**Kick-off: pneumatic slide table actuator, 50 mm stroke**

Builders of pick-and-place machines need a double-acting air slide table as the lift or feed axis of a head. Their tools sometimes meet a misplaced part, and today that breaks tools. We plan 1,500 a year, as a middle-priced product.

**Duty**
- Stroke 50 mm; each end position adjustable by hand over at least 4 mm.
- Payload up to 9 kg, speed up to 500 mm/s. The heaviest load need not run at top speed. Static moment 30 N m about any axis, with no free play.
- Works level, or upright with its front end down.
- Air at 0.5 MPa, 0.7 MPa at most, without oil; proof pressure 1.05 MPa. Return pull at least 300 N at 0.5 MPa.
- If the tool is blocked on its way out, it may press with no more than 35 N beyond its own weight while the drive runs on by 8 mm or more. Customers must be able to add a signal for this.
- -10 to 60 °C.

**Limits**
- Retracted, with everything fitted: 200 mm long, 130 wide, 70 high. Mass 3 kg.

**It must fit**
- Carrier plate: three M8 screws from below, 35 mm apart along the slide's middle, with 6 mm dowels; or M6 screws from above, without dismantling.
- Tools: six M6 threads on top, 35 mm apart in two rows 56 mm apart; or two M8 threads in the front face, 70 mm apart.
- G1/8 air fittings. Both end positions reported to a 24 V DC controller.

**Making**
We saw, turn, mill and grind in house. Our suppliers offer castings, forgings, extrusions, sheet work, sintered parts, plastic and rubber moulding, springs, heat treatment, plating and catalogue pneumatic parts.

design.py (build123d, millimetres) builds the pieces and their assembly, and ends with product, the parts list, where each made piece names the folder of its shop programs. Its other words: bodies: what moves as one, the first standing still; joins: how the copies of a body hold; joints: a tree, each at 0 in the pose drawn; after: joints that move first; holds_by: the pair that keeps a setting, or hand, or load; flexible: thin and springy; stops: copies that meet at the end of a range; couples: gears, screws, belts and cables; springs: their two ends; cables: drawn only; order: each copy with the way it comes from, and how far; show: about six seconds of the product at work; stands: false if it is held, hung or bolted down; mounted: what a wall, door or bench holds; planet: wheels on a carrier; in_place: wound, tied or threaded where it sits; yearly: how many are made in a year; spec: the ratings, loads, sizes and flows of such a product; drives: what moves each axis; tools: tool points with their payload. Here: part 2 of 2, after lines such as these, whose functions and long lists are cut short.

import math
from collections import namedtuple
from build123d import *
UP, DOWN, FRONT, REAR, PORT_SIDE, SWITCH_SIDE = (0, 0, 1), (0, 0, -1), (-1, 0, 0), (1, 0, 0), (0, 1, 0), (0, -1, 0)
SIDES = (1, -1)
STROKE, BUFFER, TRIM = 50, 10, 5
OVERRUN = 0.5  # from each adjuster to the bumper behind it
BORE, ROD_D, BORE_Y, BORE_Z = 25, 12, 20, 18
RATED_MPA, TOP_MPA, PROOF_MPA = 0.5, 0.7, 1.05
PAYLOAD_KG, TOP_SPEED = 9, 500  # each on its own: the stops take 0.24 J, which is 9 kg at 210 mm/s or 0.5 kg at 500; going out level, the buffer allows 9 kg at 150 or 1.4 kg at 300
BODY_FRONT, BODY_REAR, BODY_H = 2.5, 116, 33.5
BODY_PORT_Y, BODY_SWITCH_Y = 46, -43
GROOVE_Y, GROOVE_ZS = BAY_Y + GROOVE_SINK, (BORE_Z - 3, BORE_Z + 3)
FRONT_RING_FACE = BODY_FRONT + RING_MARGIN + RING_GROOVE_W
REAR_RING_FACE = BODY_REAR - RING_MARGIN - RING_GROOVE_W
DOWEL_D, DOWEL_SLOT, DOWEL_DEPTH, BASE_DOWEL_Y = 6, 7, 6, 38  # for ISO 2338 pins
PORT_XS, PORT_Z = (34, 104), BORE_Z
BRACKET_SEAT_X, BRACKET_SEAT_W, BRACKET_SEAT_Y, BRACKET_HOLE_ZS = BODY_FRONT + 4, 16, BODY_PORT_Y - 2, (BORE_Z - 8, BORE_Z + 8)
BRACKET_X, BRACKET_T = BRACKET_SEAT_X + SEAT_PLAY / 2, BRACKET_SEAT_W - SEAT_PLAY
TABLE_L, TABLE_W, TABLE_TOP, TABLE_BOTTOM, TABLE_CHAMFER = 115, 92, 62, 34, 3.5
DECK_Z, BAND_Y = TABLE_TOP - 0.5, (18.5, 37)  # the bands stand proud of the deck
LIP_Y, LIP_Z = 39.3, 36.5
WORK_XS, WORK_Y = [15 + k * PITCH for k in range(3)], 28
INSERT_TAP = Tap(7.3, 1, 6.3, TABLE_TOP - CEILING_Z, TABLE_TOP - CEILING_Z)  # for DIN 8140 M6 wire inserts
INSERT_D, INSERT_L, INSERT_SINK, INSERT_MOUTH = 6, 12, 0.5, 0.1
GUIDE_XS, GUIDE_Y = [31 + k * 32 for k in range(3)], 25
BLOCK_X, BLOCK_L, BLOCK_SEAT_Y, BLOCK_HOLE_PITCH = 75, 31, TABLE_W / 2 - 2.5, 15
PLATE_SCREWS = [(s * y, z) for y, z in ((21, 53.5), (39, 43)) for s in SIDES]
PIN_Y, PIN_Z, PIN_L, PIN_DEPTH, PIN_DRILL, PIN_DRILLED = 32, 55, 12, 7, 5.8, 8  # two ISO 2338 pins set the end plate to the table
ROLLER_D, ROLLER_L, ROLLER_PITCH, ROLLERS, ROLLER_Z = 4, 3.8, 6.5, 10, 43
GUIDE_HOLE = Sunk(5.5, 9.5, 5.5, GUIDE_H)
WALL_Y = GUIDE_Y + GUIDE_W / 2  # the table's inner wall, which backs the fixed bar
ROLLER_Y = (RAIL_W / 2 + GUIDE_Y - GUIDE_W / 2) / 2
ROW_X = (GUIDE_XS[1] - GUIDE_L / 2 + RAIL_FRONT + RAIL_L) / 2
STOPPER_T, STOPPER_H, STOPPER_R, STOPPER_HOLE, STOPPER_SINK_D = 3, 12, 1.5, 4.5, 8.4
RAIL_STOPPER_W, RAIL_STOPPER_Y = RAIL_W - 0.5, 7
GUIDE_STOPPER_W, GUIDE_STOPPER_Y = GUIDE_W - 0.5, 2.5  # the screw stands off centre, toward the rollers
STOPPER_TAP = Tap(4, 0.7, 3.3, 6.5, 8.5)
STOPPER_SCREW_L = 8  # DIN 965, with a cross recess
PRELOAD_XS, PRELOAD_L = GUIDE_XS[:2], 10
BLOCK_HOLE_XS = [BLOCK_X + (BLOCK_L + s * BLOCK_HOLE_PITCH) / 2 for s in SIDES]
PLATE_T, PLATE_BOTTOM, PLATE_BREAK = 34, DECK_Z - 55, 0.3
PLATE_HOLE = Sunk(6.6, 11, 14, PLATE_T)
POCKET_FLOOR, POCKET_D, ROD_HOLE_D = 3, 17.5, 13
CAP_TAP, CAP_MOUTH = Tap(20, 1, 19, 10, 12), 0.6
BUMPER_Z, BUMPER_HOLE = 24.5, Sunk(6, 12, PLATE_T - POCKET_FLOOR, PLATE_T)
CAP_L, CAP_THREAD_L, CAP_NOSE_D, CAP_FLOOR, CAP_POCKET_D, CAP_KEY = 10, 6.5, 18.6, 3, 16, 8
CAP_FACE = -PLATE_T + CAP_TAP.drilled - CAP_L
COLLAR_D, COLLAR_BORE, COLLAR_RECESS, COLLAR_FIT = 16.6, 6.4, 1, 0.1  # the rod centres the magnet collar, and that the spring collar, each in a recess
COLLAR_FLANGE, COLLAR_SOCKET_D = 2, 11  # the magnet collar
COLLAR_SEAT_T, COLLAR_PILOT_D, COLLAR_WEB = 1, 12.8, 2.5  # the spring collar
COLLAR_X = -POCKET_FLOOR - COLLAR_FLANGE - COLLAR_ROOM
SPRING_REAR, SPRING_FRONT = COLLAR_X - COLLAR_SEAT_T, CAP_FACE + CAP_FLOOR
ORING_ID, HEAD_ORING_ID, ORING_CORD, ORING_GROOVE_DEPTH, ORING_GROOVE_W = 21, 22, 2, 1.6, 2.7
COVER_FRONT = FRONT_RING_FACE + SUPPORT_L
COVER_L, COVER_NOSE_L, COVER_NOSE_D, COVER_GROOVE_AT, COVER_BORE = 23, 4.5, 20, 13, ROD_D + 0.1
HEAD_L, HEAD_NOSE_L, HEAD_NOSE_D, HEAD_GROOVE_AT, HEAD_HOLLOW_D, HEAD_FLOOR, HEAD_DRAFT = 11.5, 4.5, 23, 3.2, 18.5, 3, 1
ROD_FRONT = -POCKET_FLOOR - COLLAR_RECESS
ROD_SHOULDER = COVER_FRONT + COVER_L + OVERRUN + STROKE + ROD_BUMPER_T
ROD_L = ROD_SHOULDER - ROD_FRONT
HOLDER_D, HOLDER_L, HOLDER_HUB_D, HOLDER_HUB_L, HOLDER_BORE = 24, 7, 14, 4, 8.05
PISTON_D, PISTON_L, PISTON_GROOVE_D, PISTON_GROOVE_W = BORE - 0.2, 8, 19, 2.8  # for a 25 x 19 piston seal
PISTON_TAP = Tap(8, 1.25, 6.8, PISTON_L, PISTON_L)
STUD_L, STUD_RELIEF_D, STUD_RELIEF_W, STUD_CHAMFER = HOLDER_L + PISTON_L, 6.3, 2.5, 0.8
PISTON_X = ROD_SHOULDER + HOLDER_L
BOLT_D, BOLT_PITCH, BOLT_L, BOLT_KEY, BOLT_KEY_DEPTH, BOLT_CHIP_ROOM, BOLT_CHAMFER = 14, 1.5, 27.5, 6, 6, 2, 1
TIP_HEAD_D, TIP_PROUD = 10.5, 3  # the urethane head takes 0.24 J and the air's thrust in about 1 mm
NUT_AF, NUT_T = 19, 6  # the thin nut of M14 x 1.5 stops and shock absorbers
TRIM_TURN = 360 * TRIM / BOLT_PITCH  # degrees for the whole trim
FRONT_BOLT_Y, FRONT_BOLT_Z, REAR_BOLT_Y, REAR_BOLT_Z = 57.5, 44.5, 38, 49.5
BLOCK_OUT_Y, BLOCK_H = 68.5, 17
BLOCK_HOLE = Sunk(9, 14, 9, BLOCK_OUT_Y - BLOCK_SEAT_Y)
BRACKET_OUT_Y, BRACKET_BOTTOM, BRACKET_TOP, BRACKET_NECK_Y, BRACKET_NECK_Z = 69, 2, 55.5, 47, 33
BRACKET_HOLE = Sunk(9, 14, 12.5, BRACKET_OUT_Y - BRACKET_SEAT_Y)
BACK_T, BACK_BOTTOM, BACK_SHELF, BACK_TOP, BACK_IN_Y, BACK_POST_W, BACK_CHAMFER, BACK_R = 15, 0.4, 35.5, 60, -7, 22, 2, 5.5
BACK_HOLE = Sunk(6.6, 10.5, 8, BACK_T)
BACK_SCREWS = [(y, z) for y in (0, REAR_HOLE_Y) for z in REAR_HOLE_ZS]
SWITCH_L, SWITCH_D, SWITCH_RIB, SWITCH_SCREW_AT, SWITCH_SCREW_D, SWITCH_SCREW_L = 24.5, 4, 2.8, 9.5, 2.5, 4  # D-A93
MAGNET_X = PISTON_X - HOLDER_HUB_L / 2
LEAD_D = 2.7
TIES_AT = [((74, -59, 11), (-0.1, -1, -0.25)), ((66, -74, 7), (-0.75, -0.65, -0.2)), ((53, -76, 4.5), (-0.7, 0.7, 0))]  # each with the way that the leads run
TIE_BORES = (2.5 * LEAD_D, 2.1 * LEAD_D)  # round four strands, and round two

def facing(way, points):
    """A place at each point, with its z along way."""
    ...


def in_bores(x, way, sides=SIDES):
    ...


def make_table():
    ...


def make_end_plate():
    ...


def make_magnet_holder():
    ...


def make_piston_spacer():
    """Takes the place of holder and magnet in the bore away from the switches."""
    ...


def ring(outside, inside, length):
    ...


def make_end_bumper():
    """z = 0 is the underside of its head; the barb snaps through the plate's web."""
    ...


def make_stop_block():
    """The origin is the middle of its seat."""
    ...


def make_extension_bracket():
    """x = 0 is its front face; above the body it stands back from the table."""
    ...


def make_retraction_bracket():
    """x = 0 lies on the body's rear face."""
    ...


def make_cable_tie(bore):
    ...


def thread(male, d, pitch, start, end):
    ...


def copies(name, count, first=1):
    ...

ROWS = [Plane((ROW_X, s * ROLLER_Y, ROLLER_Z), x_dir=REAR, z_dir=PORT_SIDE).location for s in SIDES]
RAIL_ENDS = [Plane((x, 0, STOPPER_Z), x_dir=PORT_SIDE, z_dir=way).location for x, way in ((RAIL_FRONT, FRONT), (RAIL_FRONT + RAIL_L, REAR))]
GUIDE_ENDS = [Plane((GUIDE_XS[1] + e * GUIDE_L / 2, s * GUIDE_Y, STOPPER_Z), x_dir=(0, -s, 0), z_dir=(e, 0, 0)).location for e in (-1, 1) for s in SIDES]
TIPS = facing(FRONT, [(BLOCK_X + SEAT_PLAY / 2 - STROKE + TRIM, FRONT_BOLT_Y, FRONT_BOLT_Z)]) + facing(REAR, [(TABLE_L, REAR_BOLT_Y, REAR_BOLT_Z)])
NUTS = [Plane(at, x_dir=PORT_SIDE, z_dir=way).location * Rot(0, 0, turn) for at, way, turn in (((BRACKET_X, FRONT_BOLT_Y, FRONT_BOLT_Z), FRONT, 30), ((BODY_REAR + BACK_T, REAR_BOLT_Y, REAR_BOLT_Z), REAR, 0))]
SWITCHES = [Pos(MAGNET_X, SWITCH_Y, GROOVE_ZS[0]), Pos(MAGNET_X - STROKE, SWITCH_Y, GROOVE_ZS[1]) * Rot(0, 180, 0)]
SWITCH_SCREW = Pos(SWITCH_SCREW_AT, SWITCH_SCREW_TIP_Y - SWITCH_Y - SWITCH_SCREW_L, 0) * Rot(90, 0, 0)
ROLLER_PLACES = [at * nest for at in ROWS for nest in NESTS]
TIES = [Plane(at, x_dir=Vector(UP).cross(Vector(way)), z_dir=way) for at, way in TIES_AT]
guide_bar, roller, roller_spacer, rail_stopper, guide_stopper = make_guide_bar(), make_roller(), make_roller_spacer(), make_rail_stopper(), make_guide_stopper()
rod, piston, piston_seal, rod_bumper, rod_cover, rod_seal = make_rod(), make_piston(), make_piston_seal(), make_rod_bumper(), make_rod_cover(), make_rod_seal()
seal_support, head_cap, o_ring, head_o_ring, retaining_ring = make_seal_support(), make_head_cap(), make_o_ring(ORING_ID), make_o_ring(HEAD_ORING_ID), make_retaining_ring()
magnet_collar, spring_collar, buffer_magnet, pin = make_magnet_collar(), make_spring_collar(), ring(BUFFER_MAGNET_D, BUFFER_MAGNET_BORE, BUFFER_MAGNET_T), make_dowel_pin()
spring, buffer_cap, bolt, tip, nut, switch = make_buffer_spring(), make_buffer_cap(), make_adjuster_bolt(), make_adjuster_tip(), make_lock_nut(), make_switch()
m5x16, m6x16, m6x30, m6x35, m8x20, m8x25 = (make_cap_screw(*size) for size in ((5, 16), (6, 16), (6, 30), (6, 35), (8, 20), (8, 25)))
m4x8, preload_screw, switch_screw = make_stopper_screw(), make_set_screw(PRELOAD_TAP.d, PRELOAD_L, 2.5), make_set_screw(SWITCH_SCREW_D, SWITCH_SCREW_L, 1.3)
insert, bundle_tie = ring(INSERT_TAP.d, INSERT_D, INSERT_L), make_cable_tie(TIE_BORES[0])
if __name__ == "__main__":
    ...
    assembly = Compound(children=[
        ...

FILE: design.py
        *[at * rail_stopper for at in RAIL_ENDS],  # Rail stopper
        *[at * Pos(s * RAIL_STOPPER_Y, 0, STOPPER_T) * m4x8 for at in RAIL_ENDS for s in SIDES],  # Stopper screw
        Location() * make_table(),  # Table-1
        *[Pos(x, s * WORK_Y, TABLE_TOP - INSERT_SINK - INSERT_L) * insert for x in WORK_XS for s in SIDES],  # Thread insert
        *[Pos(GUIDE_XS[1], s * GUIDE_Y, LIP_Z) * Rot(0, 0, 90 - s * 90) * guide_bar for s in SIDES],  # Guide bar
        *[at * m5x16 for at in facing(DOWN, [(x, s * GUIDE_Y, LIP_Z + GUIDE_HOLE.sink) for s in SIDES for x in GUIDE_XS])],  # Guide screw
        *[at * preload_screw for at in facing(SWITCH_SIDE, [(x, -WALL_Y - PRELOAD_L, ROLLER_Z) for x in PRELOAD_XS])],  # Preload screw
        *[at * guide_stopper for at in GUIDE_ENDS],  # Guide stopper
        *[at * Pos(GUIDE_STOPPER_Y, 0, STOPPER_T) * m4x8 for at in GUIDE_ENDS],  # Stopper screw
        *[at * roller_spacer for at in ROWS],  # Roller spacer
        *[at * roller for at in ROLLER_PLACES],  # Roller
        *[at * head_cap for at in in_bores(REAR_RING_FACE, FRONT)],  # Head cap
        *[at * head_o_ring for at in in_bores(REAR_RING_FACE - HEAD_GROOVE_AT - ORING_GROOVE_W / 2, FRONT)],  # Head O-ring
        *[at * retaining_ring for at in in_bores(REAR_RING_FACE, REAR)],  # Retaining ring
        *[at * rod for at in in_bores(ROD_FRONT, REAR)],  # Rod
        *[at * rod_bumper for at in in_bores(ROD_SHOULDER, FRONT)],  # Rod bumper
        in_bores(ROD_SHOULDER, REAR)[0] * make_piston_spacer(),  # Piston spacer-1
        in_bores(ROD_SHOULDER, REAR)[1] * make_magnet_holder(),  # Magnet holder-1
        in_bores(PISTON_X - HOLDER_HUB_L, REAR)[1] * ring(HOLDER_D, HOLDER_HUB_D + 0.2, HOLDER_HUB_L - 0.2),  # Piston magnet-1
        *[at * piston for at in in_bores(PISTON_X, REAR)],  # Piston
        *[at * piston_seal for at in in_bores(PISTON_X + PISTON_L / 2, REAR)],  # Piston seal
        *[at * rod_cover for at in in_bores(COVER_FRONT, REAR)],  # Rod cover
        *[at * o_ring for at in in_bores(COVER_FRONT + COVER_GROOVE_AT + ORING_GROOVE_W / 2, REAR)],  # O-ring
        *[at * rod_seal for at in in_bores(COVER_FRONT, REAR)],  # Rod seal
        *[at * seal_support for at in in_bores(FRONT_RING_FACE, REAR)],  # Seal support
        *[at * retaining_ring for at in in_bores(FRONT_RING_FACE, FRONT)],  # Retaining ring
        *[at * pin for at in facing(FRONT, [(PIN_DEPTH, s * PIN_Y, PIN_Z) for s in SIDES])],  # Dowel pin
        Location() * make_end_plate(),  # End plate-1
        facing(REAR, [(0, 0, BUMPER_Z)])[0] * make_end_bumper(),  # End bumper-1
        *[at * m6x30 for at in facing(FRONT, [(PLATE_HOLE.sink - PLATE_T, y, z) for y, z in PLATE_SCREWS])],  # Plate screw
        *[at * magnet_collar for at in in_bores(-POCKET_FLOOR, FRONT)],  # Magnet collar
        *[at * buffer_magnet for at in in_bores(-POCKET_FLOOR - COLLAR_FLANGE, FRONT)],  # Buffer magnet
        *[at * spring_collar for at in in_bores(COLLAR_X, FRONT)],  # Spring collar
        *[at * m6x16 for at in in_bores(COLLAR_X - COLLAR_RECESS - COLLAR_WEB, FRONT)],  # Collar screw
        *[at * spring for at in in_bores(SPRING_FRONT, REAR)],  # Buffer spring
        *[at * buffer_cap for at in in_bores(CAP_FACE, REAR)],  # Buffer cap
        Pos(BLOCK_X + BLOCK_L / 2, BLOCK_SEAT_Y, ROLLER_Z) * make_stop_block(),  # Stop block-1
        *[at * m8x25 for at in facing(PORT_SIDE, [(x, BLOCK_OUT_Y - BLOCK_HOLE.sink, ROLLER_Z) for x in BLOCK_HOLE_XS])],  # Block screw
        Pos(BRACKET_X, 0, 0) * make_extension_bracket(),  # Extension bracket-1
        *[at * m8x20 for at in facing(PORT_SIDE, [(BRACKET_X + BRACKET_T / 2, BRACKET_OUT_Y - BRACKET_HOLE.sink, z) for z in BRACKET_HOLE_ZS])],  # Side screw
        Pos(BODY_REAR, 0, 0) * make_retraction_bracket(),  # Retraction bracket-1
        *[at * m6x16 for at in facing(REAR, [(BODY_REAR + BACK_T - BACK_HOLE.sink, y, z) for y, z in BACK_SCREWS])],  # Rear screw
        *[at * Pos(0, 0, TIP_PROUD) * bolt for at in TIPS],  # Adjuster bolt
        *[at * tip for at in TIPS],  # Adjuster tip
        *[at * nut for at in NUTS],  # Lock nut
        *[at * switch for at in SWITCHES],  # Switch
        *[at * SWITCH_SCREW * switch_screw for at in SWITCHES],  # Switch screw
        *[at.location * bundle_tie for at in TIES[:2]],  # Bundle tie
        TIES[2].location * make_cable_tie(TIE_BORES[1]),  # Loop tie-1
    ])

ANODISED, STEEL, URETHANE = "anodised aluminium", "stainless steel", "#c9a66b plastic"
PISTON_AREA, RETURN_AREA = 2 * math.pi * BORE**2 / 4, 2 * math.pi * (BORE**2 - ROD_D**2) / 4
PAYLOAD_N, ROD_TRAVEL = round(9.81 * PAYLOAD_KG), STROKE + OVERRUN


def made(folder, material, finish, **more):
    return {"folder": folder, "material": material, "finish": finish, **more}


def put(names, way, travel):
    return {"put": [names] if isinstance(names, str) else names, "from": list(way), "travel": travel}


def group(name, first, *steps):
    return {"group": name, "steps": [{"put": [first]}, *steps]}


def lead(*points):
    return {"d": LEAD_D, "finish": "#8f8c88 plastic", "through": [["frame", list(at), list(way)] for at, way in points]}


def strand(tie, across, up):
    """Where one strand of the bundle passes through a tie."""
    return tuple(round(v, 1) for v in TIES[tie].from_local_coords((across * LEAD_D / 2, up * LEAD_D / 2))), TIES_AT[tie][1]


ROW_OF = {n: (n - 1) // ROLLERS + 1 for n in range(1, 2 * ROLLERS + 1)}  # each roller's row

product = {
    "name": "Pneumatic slide table actuator, twin 25 mm bores, 50 mm stroke, with buffer and stroke adjusters",
    "yearly": 1500,
    "pieces": {
        "Body": made("body", "aluminium 6063-T6", ANODISED),
        "Table": made("table", "aluminium 6063-T6", ANODISED),
        "End plate": made("end_plate", "aluminium 6061-T6", ANODISED,
                          threads=[thread(False, CAP_TAP.d, CAP_TAP.pitch, (-PLATE_T, s * BORE_Y, BORE_Z), (CAP_TAP.depth - PLATE_T, s * BORE_Y, BORE_Z)) for s in SIDES]),
        "Rail": made("rail", "tool steel O1", "ground steel"),
        "Guide bar": made("guide_bar", "tool steel O1", "ground steel"),
        "Roller spacer": made("roller_spacer", "acetal (POM)", "white plastic"),
        "Rail stopper": made("rail_stopper", "stainless steel 304", STEEL),
        "Guide stopper": made("guide_stopper", "stainless steel 304", STEEL),
        "Rod": made("rod", "stainless steel 303", STEEL, threads=[thread(True, PISTON_TAP.d, PISTON_TAP.pitch, (0, 0, ROD_L + STUD_RELIEF_W), (0, 0, ROD_L + STUD_L))]),
        "Piston": made("piston", "aluminium 6061-T6", "aluminium", threads=[thread(False, PISTON_TAP.d, PISTON_TAP.pitch, (0, 0, 0), (0, 0, PISTON_L))]),
        "Magnet holder": made("magnet_holder", "aluminium 6061-T6", "aluminium"),
        "Piston spacer": made("piston_spacer", "aluminium 6061-T6", "aluminium"),
        "Rod cover": made("rod_cover", "aluminium 6061-T6", ANODISED),
        "Seal support": made("seal_support", "brass C360", "nickel"),
        "Head cap": made("head_cap", "acetal (POM)", "grey plastic"),
        "Rod bumper": made("rod_bumper", "TPU", URETHANE),
        "End bumper": made("end_bumper", "TPU", URETHANE),
        "Spring collar": made("spring_collar", "stainless steel 303", STEEL),
        "Magnet collar": made("magnet_collar", "stainless steel 303", STEEL),
        "Buffer spring": made("buffer_spring", "stainless steel 304", STEEL),
        "Buffer cap": made("buffer_cap", "stainless steel 303", STEEL, threads=[thread(True, CAP_TAP.d, CAP_TAP.pitch, (0, 0, 0), (0, 0, CAP_THREAD_L))]),
        "Stop block": made("stop_block", "aluminium 6061-T6", ANODISED),
        "Extension bracket": made("extension_bracket", "aluminium 6061-T6", ANODISED,
                                  threads=[thread(False, BOLT_D, BOLT_PITCH, (0, FRONT_BOLT_Y, FRONT_BOLT_Z), (BRACKET_T, FRONT_BOLT_Y, FRONT_BOLT_Z))]),
        "Retraction bracket": made("retraction_bracket", "aluminium 6061-T6", ANODISED,
                                   threads=[thread(False, BOLT_D, BOLT_PITCH, (0, REAR_BOLT_Y, REAR_BOLT_Z), (BACK_T, REAR_BOLT_Y, REAR_BOLT_Z))]),
        "Adjuster bolt": made("adjuster_bolt", "free-cutting steel 11SMnPb30", "nickel", threads=[thread(True, BOLT_D, BOLT_PITCH, (0, 0, 0), (0, 0, BOLT_L))]),
        "Adjuster tip": made("adjuster_tip", "TPU", URETHANE),
        "Roller": {"bought": "cylindrical roller 4 x 3.8, hardened and ground", "material": "bearing steel 100Cr6", "finish": "ground steel", "grams": 0.4},
        "Piston seal": {"bought": "piston seal 25 x 19 x 2.2, NBR", "material": "rubber NBR", "finish": "black rubber", "grams": 0.5},
        "Rod seal": {"bought": "rod lip seal 12 x 18 x 4, NBR", "material": "rubber NBR", "finish": "black rubber", "grams": 0.5},
        "O-ring": {"bought": f"ORING {ORING_ID}x{ORING_CORD}", "material": "rubber NBR"},
        "Head O-ring": {"bought": f"ORING {HEAD_ORING_ID}x{ORING_CORD}", "material": "rubber NBR"},
        "Retaining ring": {"bought": "DIN 472 internal circlip 27 x 1.2", "material": "spring steel", "finish": "blackened steel", "grams": 1.7, "flexible": True},
        "Piston magnet": {"bought": "ring magnet 24 x 14.2 x 3.8, bonded NdFeB", "material": "magnet", "finish": "dark grey plastic", "grams": 6.5},
        "Buffer magnet": {"bought": "ring magnet 16 x 10 x 3, sintered NdFeB N38, magnetised along its axis", "material": "magnet", "finish": "nickel", "grams": 2.8},
        "Thread insert": {"bought": "DIN 8140 wire thread insert M6 x 12", "material": "stainless steel 304", "finish": STEEL, "grams": 0.9,
                          "threads": [thread(True, INSERT_TAP.d, INSERT_TAP.pitch, (0, 0, 0), (0, 0, INSERT_L)), thread(False, INSERT_D, INSERT_TAP.pitch, (0, 0, 0), (0, 0, INSERT_L))]},
        "Lock nut": {"bought": "thin hexagon nut M14 x 1.5, 19 across flats, 6 thick", "material": "steel", "finish": "nickel", "grams": 8,
                     "threads": [thread(False, BOLT_D, BOLT_PITCH, (0, 0, 0), (0, 0, NUT_T))]},
        "Switch": {"bought": "magnetic cylinder position sensor D-A93, two-wire reed, 24 V DC 40 mA", "material": "PBT-GF30", "finish": "dark grey plastic", "grams": 1,
                   "threads": [thread(False, SWITCH_SCREW_D, 0.45, (SWITCH_SCREW_AT, -SWITCH_D / 2, 0), (SWITCH_SCREW_AT, SWITCH_D / 2, 0))]},
        "Bundle tie": {"bought": "cable tie 3.6 wide", "material": "PA6", "finish": "black plastic", "grams": 0.15},
        "Loop tie": {"bought": "cable tie 3.6 wide, pulled round two strands", "material": "PA6", "finish": "black plastic", "grams": 0.15},
        "Rail screw": {"bought": "ISO4762 M6x35", "finish": "nickel"},
        "Guide screw": {"bought": "ISO4762 M5x16", "finish": "nickel"},
        "Plate screw": {"bought": "ISO4762 M6x30", "finish": "nickel"},
        "Collar screw": {"bought": "ISO4762 M6x16", "material": "stainless steel 304", "finish": STEEL},  # A2, which draws no flux from the magnet
        "Rear screw": {"bought": "ISO4762 M6x16", "finish": "nickel"},
        "Side screw": {"bought": "ISO4762 M8x20", "finish": "nickel"},
        "Block screw": {"bought": "ISO4762 M8x25", "finish": "nickel"},
        "Stopper screw": {"bought": "DIN 965 countersunk screw M4x8, cross recess", "material": "steel", "finish": "nickel", "grams": 0.9,
                          "threads": [thread(True, STOPPER_TAP.d, STOPPER_TAP.pitch, (0, 0, -2.2), (0, 0, -STOPPER_SCREW_L))]},
        "Dowel pin": {"bought": f"ISO2338 {DOWEL_D}x{PIN_L}"},
        "Preload screw": {"bought": "ISO4026 M5x10", "finish": "nickel"},
        "Switch screw": {"bought": "ISO4026 M2.5x4"},
    },
    "bodies": {
        "frame": ["Body-1"],
        "rods": [*copies("Rod", 2), *copies("Rod bumper", 2), "Piston spacer-1", "Magnet holder-1", "Piston magnet-1", *copies("Piston", 2), *copies("Piston seal", 2),
                 *copies("Magnet collar", 2), *copies("Buffer magnet", 2), *copies("Spring collar", 2), *copies("Collar screw", 2)],
        "table": ["Table-1", *copies("Thread insert", 6), *copies("Guide bar", 2), *copies("Guide screw", 6), *copies("Preload screw", 2), *copies("Guide stopper", 4), *copies("Stopper screw", 4, 5),
                  *copies("Dowel pin", 2), "End plate-1", "End bumper-1", *copies("Plate screw", 4), *copies("Buffer spring", 2), *copies("Buffer cap", 2), "Stop block-1", *copies("Block screw", 2)],
        **{f"row {k}": [f"Roller spacer-{k}"] for k in (1, 2)},
        **{f"roller {n}": [f"Roller-{n}"] for n in ROW_OF},
        "extension bolt": ["Adjuster bolt-1", "Adjuster tip-1"],
        "retraction bolt": ["Adjuster bolt-2", "Adjuster tip-2"],
        "extension nut": ["Lock nut-1"],
        "retraction nut": ["Lock nut-2"],
    },
    # Collar, stopper, preload, guide and rail screws and the buffer caps go in with medium thread lock.
    # The M8 side and block screws hold on one diameter of aluminium: tighten them to 12 N m, no more. The walls of the seats take the table's blows.
    "joins": [
        *[[f"Piston-{k}", f"Rod-{k}", "glue"] for k in (1, 2)],  # anaerobic sealant locks the thread and shuts it to air
        *[[f"Rod bumper-{k}", f"Rod-{k}", "press"] for k in (1, 2)],
        *[[f"Adjuster tip-{k}", f"Adjuster bolt-{k}", "snap"] for k in (1, 2)],
        ["End bumper-1", "End plate-1", "snap"],
        *[[f"Buffer magnet-{k}", f"Magnet collar-{k}", "glue"] for k in (1, 2)],
        *[[f"Dowel pin-{k}", "Table-1", "press"] for k in (1, 2)],
    ],
    "joints": [
        # The table runs on the rollers. The pistons move as far as the slide and the buffer together.
        {"name": "slide", "type": "slide", "on": "frame", "moves": "table", "at": [ROW_X, 0, ROLLER_Z], "axis": FRONT, "range": [0, STROKE], "after": {"extension adjuster": -TRIM_TURN}},
        {"name": "buffer", "type": "slide", "on": "table", "moves": "rods", "at": [ROD_FRONT, 0, BORE_Z], "axis": FRONT, "range": [0, BUFFER], "after": {"slide": ROD_TRAVEL - BUFFER}},
        # These four ranges are the rated trim; nothing ends the threads there, and bolts and nuts can be screwed right off
        {"name": "extension adjuster", "type": "screw", "on": "frame", "moves": "extension bolt", "at": [BRACKET_X, FRONT_BOLT_Y, FRONT_BOLT_Z], "axis": REAR, "pitch": BOLT_PITCH,
         "range": [-TRIM_TURN, 0], "holds_by": ["Lock nut-1", "Extension bracket-1"]},
        {"name": "extension lock", "type": "screw", "on": "extension bolt", "moves": "extension nut", "at": [BRACKET_X, FRONT_BOLT_Y, FRONT_BOLT_Z], "axis": REAR, "pitch": BOLT_PITCH,
         "range": [0, TRIM_TURN], "after": {"extension adjuster": -TRIM_TURN}},
        {"name": "retraction lock", "type": "screw", "on": "retraction bolt", "moves": "retraction nut", "at": [BODY_REAR + BACK_T, REAR_BOLT_Y, REAR_BOLT_Z], "axis": FRONT, "pitch": BOLT_PITCH,
         "range": [-TRIM_TURN, 0]},
        {"name": "retraction adjuster", "type": "screw", "on": "frame", "moves": "retraction bolt", "at": [BODY_REAR, REAR_BOLT_Y, REAR_BOLT_Z], "axis": FRONT, "pitch": BOLT_PITCH,
         "range": [0, TRIM_TURN], "after": {"slide": TRIM, "retraction lock": -TRIM_TURN}, "holds_by": ["Lock nut-2", "Retraction bracket-1"]},
        *[{"name": f"roller row {k}", "type": "slide", "on": "frame", "moves": f"row {k}", "at": [ROW_X, s * ROLLER_Y, ROLLER_Z], "axis": FRONT, "range": [0, STROKE / 2]} for k, s in enumerate(SIDES, 1)],
        *[{"name": f"roller {n}", "type": "hinge", "on": f"row {ROW_OF[n]}", "moves": f"roller {n}", "at": at.position, "axis": at.z_axis.direction} for n, at in enumerate(ROLLER_PLACES, 1)],
    ],
    "stops": [
        {"joint": "slide", "at": 0, "between": ["Table-1", "Adjuster tip-2"]},
        {"joint": "slide", "at": STROKE, "between": ["Stop block-1", "Adjuster tip-1"]},
        {"joint": "buffer", "at": 0, "between": ["Magnet collar-1", "End plate-1"]},
        # With the table held 9.5 short of its stroke, the buffer closes just as the pistons reach their own end.
        {"joint": "buffer", "at": BUFFER, "between": ["Spring collar-1", "Buffer cap-1"]},
        {"joint": "buffer", "at": BUFFER, "between": ["Rod bumper-1", "Rod cover-1"]},
    ],
    # Each row rolls between the rail and a guide bar, half as far as the table.
    "couples": [
        *[{"follows": f"roller row {k}", "drive": "slide", "ratio": 0.5, "between": [f"Roller-{k * ROLLERS}", f"Guide bar-{k}"], "friction": True, "planet": True} for k in (1, 2)],
        *[{"follows": f"roller {n}", "drive": f"roller row {k}", "ratio": math.degrees(2 / ROLLER_D) * (-1) ** (n + k), "between": [f"Roller-{n}", "Rail-1"], "friction": True, "planet": True}
          for n, k in ROW_OF.items()],
    ],
    "springs": [{"copy": f"Buffer spring-{k}", "from": ["table", [SPRING_FRONT, s * BORE_Y, BORE_Z]], "to": ["rods", [SPRING_REAR, s * BORE_Y, BORE_Z]]} for k, s in enumerate(SIDES, 1)],
    # The pistons carry the table through the buffer, which its preload keeps at 0 until the table is held.
    # These are the forces of both going out without the regulator, when the table gets more than 20 N only with the buffer closed; coming back they give 378 and 529 N
    "drives": [{"joint": "slide", "by": ["Body-1", "Piston-1"], "rated": round(PISTON_AREA * RATED_MPA), "peak": round(PISTON_AREA * TOP_MPA), "speed": TOP_SPEED, "brake": False}],
    "tools": [{"on": "Table-1", "at": [WORK_XS[1], 0, DECK_Z], "payload_kg": PAYLOAD_KG}],
    # Air, 0.15 to 0.7 MPa, from an outside five-port valve: the rear port extends both pistons, the front port retracts them; a stop dumps the supply there.
    # Packed with the slide: a regulator, set to 0.15 MPa, for the rear port's line, and a pilot-operated check valve for the front port, which keeps an upright load from falling.
    # 24 V DC, 5 to 40 mA, from the machine's controller: Switch-1 (retracted) and Switch-2 (extended) each close one of its inputs through a two-core lead.
    # Either groove of the end plate takes a third switch, which a buffer magnet closes when the tool is blocked; none is fitted.
    "cables": [
        lead(((MAGNET_X - SWITCH_L / 2, GROOVE_Y, GROOVE_ZS[0]), FRONT), ((74, GROOVE_Y, GROOVE_ZS[0]), FRONT), ((65.5, -46, 15), (0, -1, -0.1)), strand(0, -1, 1), strand(1, -1, 1), strand(2, 1, 0),
             ((51, -62, 6), (0.4, 0.9, 0.3)), ((64, -48, 11), (0.9, 0.4, 0.1)), strand(0, 1, -1), strand(1, 1, -1), ((49, -83, 2), (-0.95, -0.3, -0.1)), ((29, -87, LEAD_D / 2), (-1, -0.2, 0))),
        lead(((MAGNET_X - STROKE + SWITCH_L / 2, GROOVE_Y, GROOVE_ZS[1]), REAR), ((62, GROOVE_Y, GROOVE_ZS[1]), REAR), ((73, -45, 20), (0.5, -0.85, -0.2)), strand(0, 1, 1), strand(1, 1, 1), strand(2, -1, 0),
             ((54, -62, 9), (0.5, 0.85, 0.2)), ((65, -52, 10), (1, 0.1, 0)), strand(0, -1, -1), strand(1, -1, -1), ((53, -86, 2), (-0.7, -0.7, -0.1)), ((36, -103, LEAD_D / 2), (-0.7, -0.7, 0))),
    ],
    # Bores, rods, all seals, rollers and raceways go together with NLGI 2 lithium grease, so the air needs no oil; glued faces and locked threads stay free of it.
    "order": [
        {"put": ["Body-1"]},
        # The guide is built off the body, with the table on its back. Rail and loose bar lie in it, the bar against the wall, 0.5 back from its place.
        group("guide", "Table-1",
              put(copies("Thread insert", 6), UP, 20),
              put(copies("Dowel pin", 2), FRONT, 15),
              *[step for k in (1, 2) for step in (group(f"bar {k}", f"Guide bar-{k}", put(f"Guide stopper-{k}", FRONT, 10), put(f"Stopper screw-{k + 4}", FRONT, 15)), put(f"@bar {k}", DOWN, 25))],
              put(copies("Guide screw", 3), DOWN, 30),
              group("rail", "Rail-1", put("Rail stopper-1", FRONT, 10), put(copies("Stopper screw", 2), FRONT, 15)),
              put("@rail", DOWN, 25),
              # The rollers are snapped into their spacer; each row lifts the rail off the vault as it enters the flared grooves.
              *[step for k in (1, 2) for step in (group(f"row {k}", f"Roller spacer-{k}", put(copies("Roller", ROLLERS, 1 + (k - 1) * ROLLERS), PORT_SIDE, 10)), put(f"@row {k}", REAR, 110))],
              put(["Rail stopper-2", *copies("Guide stopper", 2, 3)], REAR, 40),
              put([*copies("Stopper screw", 2, 3), *copies("Stopper screw", 2, 7)], REAR, 45),
              put(copies("Preload screw", 2), SWITCH_SIDE, 20),  # turned in until the play is gone and the drag is even
              put(copies("Guide screw", 3, 4), DOWN, 30)),  # these lock the loose bar at its preload
        put("@guide", UP, 30),
        put(copies("Rail screw", 3), DOWN, 50),
        group("piston 1", "Rod-1", put("Rod bumper-1", REAR, 25), put("Piston spacer-1", REAR, 25), put("Piston-1", REAR, 15), put("Piston seal-1", REAR, 10)),
        group("piston 2", "Rod-2", put("Rod bumper-2", REAR, 25), put("Magnet holder-1", REAR, 25), put("Piston magnet-1", REAR, 20), put("Piston-2", REAR, 15), put("Piston seal-2", REAR, 10)),
        *[put(f"@piston {k}", REAR, 130) for k in (1, 2)],
        *[step for k in (1, 2) for step in (group(f"head {k}", f"Head cap-{k}", put(f"Head O-ring-{k}", FRONT, 15)), put(f"@head {k}", REAR, 25))],
        put(copies("Retaining ring", 2), REAR, 10),
        *[step for k in (1, 2) for step in (group(f"cover {k}", f"Rod cover-{k}", put(f"O-ring-{k}", REAR, 20), put(f"Rod seal-{k}", FRONT, 10)), put(f"@cover {k}", FRONT, 55))],
        put(copies("Seal support", 2), FRONT, 30),
        put(copies("Retaining ring", 2, 3), FRONT, 25),
        group("plate", "End plate-1", put("End bumper-1", REAR, 15)),
        put("@plate", FRONT, 25),
        put(copies("Plate screw", 4), FRONT, 50),
        *[step for k in (1, 2) for step in (group(f"collar {k}", f"Magnet collar-{k}", put(f"Buffer magnet-{k}", FRONT, 10)), put(f"@collar {k}", FRONT, 40))],
        put(copies("Spring collar", 2), FRONT, 40),
        put(copies("Collar screw", 2), FRONT, 50),  # with the table run out, and a spanner on the flats of the rod
        put(copies("Buffer spring", 2), FRONT, 35),
        put(copies("Buffer cap", 2), FRONT, 20),
        put(["Stop block-1", "Extension bracket-1"], PORT_SIDE, 15),
        put([*copies("Block screw", 2), *copies("Side screw", 2)], PORT_SIDE, 40),
        put("Retraction bracket-1", REAR, 15),
        put(copies("Rear screw", 4), REAR, 30),
        *[step for k, out, back in ((1, FRONT, REAR), (2, REAR, FRONT))
          for step in (group(f"adjuster {k}", f"Adjuster bolt-{k}", put(f"Adjuster tip-{k}", back, 10)), put(f"@adjuster {k}", out, 65), put(f"Lock nut-{k}", out, 45))],
        *[step for k in (1, 2) for step in (group(f"switch {k}", f"Switch-{k}", put(f"Switch screw-{k}", SWITCH_SIDE, 10)), put(f"@switch {k}", REAR, 100))],
        {"put": [*copies("Bundle tie", 2), "Loop tie-1"], "in_place": "tied"},
    ],
    "show": [
        {"move": {"slide": STROKE - TRIM}, "seconds": 0.7},
        {"move": {"buffer": TRIM + OVERRUN}, "seconds": 0.3},  # the table stands on its adjuster, and the rods run on to their bumpers
        {"move": {"buffer": 0}, "seconds": 0.3},
        {"move": {"slide": 0}, "seconds": 0.7},
        {"move": {"extension adjuster": -TRIM_TURN, "extension lock": TRIM_TURN}, "seconds": 0.9},
        {"move": {"slide": ROD_TRAVEL - BUFFER}, "seconds": 0.8},
        {"move": {"buffer": BUFFER}, "seconds": 0.6},  # the tool is blocked: table and rollers stand while the rods run on
        {"move": {"slide": STROKE, "buffer": OVERRUN}, "seconds": 0.5},  # the tool comes free, and the springs finish the stroke
        {"move": {"buffer": 0}, "seconds": 0.1},
        {"move": {"slide": 0}, "seconds": 0.9},
        {"move": {"extension adjuster": 0, "extension lock": 0}, "seconds": 0.8},
    ],
    "stands": False,
    "mounted": ["Body-1"],
    "spec": {
        "grams": 2690,
        "volts": 24,
        "celsius": [-10, 60],
        "mates": [["Body-1", "G1/8"], ["Body-1", "M8"], ["End plate-1", "M8"]],
        "loads": [{"in": "Body-1", "bar": 10 * PROOF_MPA}, {"on": "Table-1", "newtons": PAYLOAD_N, "way": DOWN, "at": [WORK_XS[1], WORK_Y, TABLE_TOP]}],
        # Upright, the end plate points down: the payload sinks as the rods go out, and is lifted on the return, when the collars pull the plate directly.
        # Going out, the springs give the table 15 to 20 N, so it is not rated to push a load upward.
        "work": [{"drive": "slide", "by": "fluid", "out": "slide", "travel": STROKE, "newtons": PAYLOAD_N, "rated": round(RETURN_AREA * RATED_MPA)}],
        "flows": [{"of": "air", "bar": 10 * TOP_MPA, "in": [x, BODY_PORT_Y - 2, PORT_Z], "out": [x, -BORE_Y + BORE / 2 - 0.7, PORT_Z], "bore": 1.5} for x in PORT_XS],
    },
}
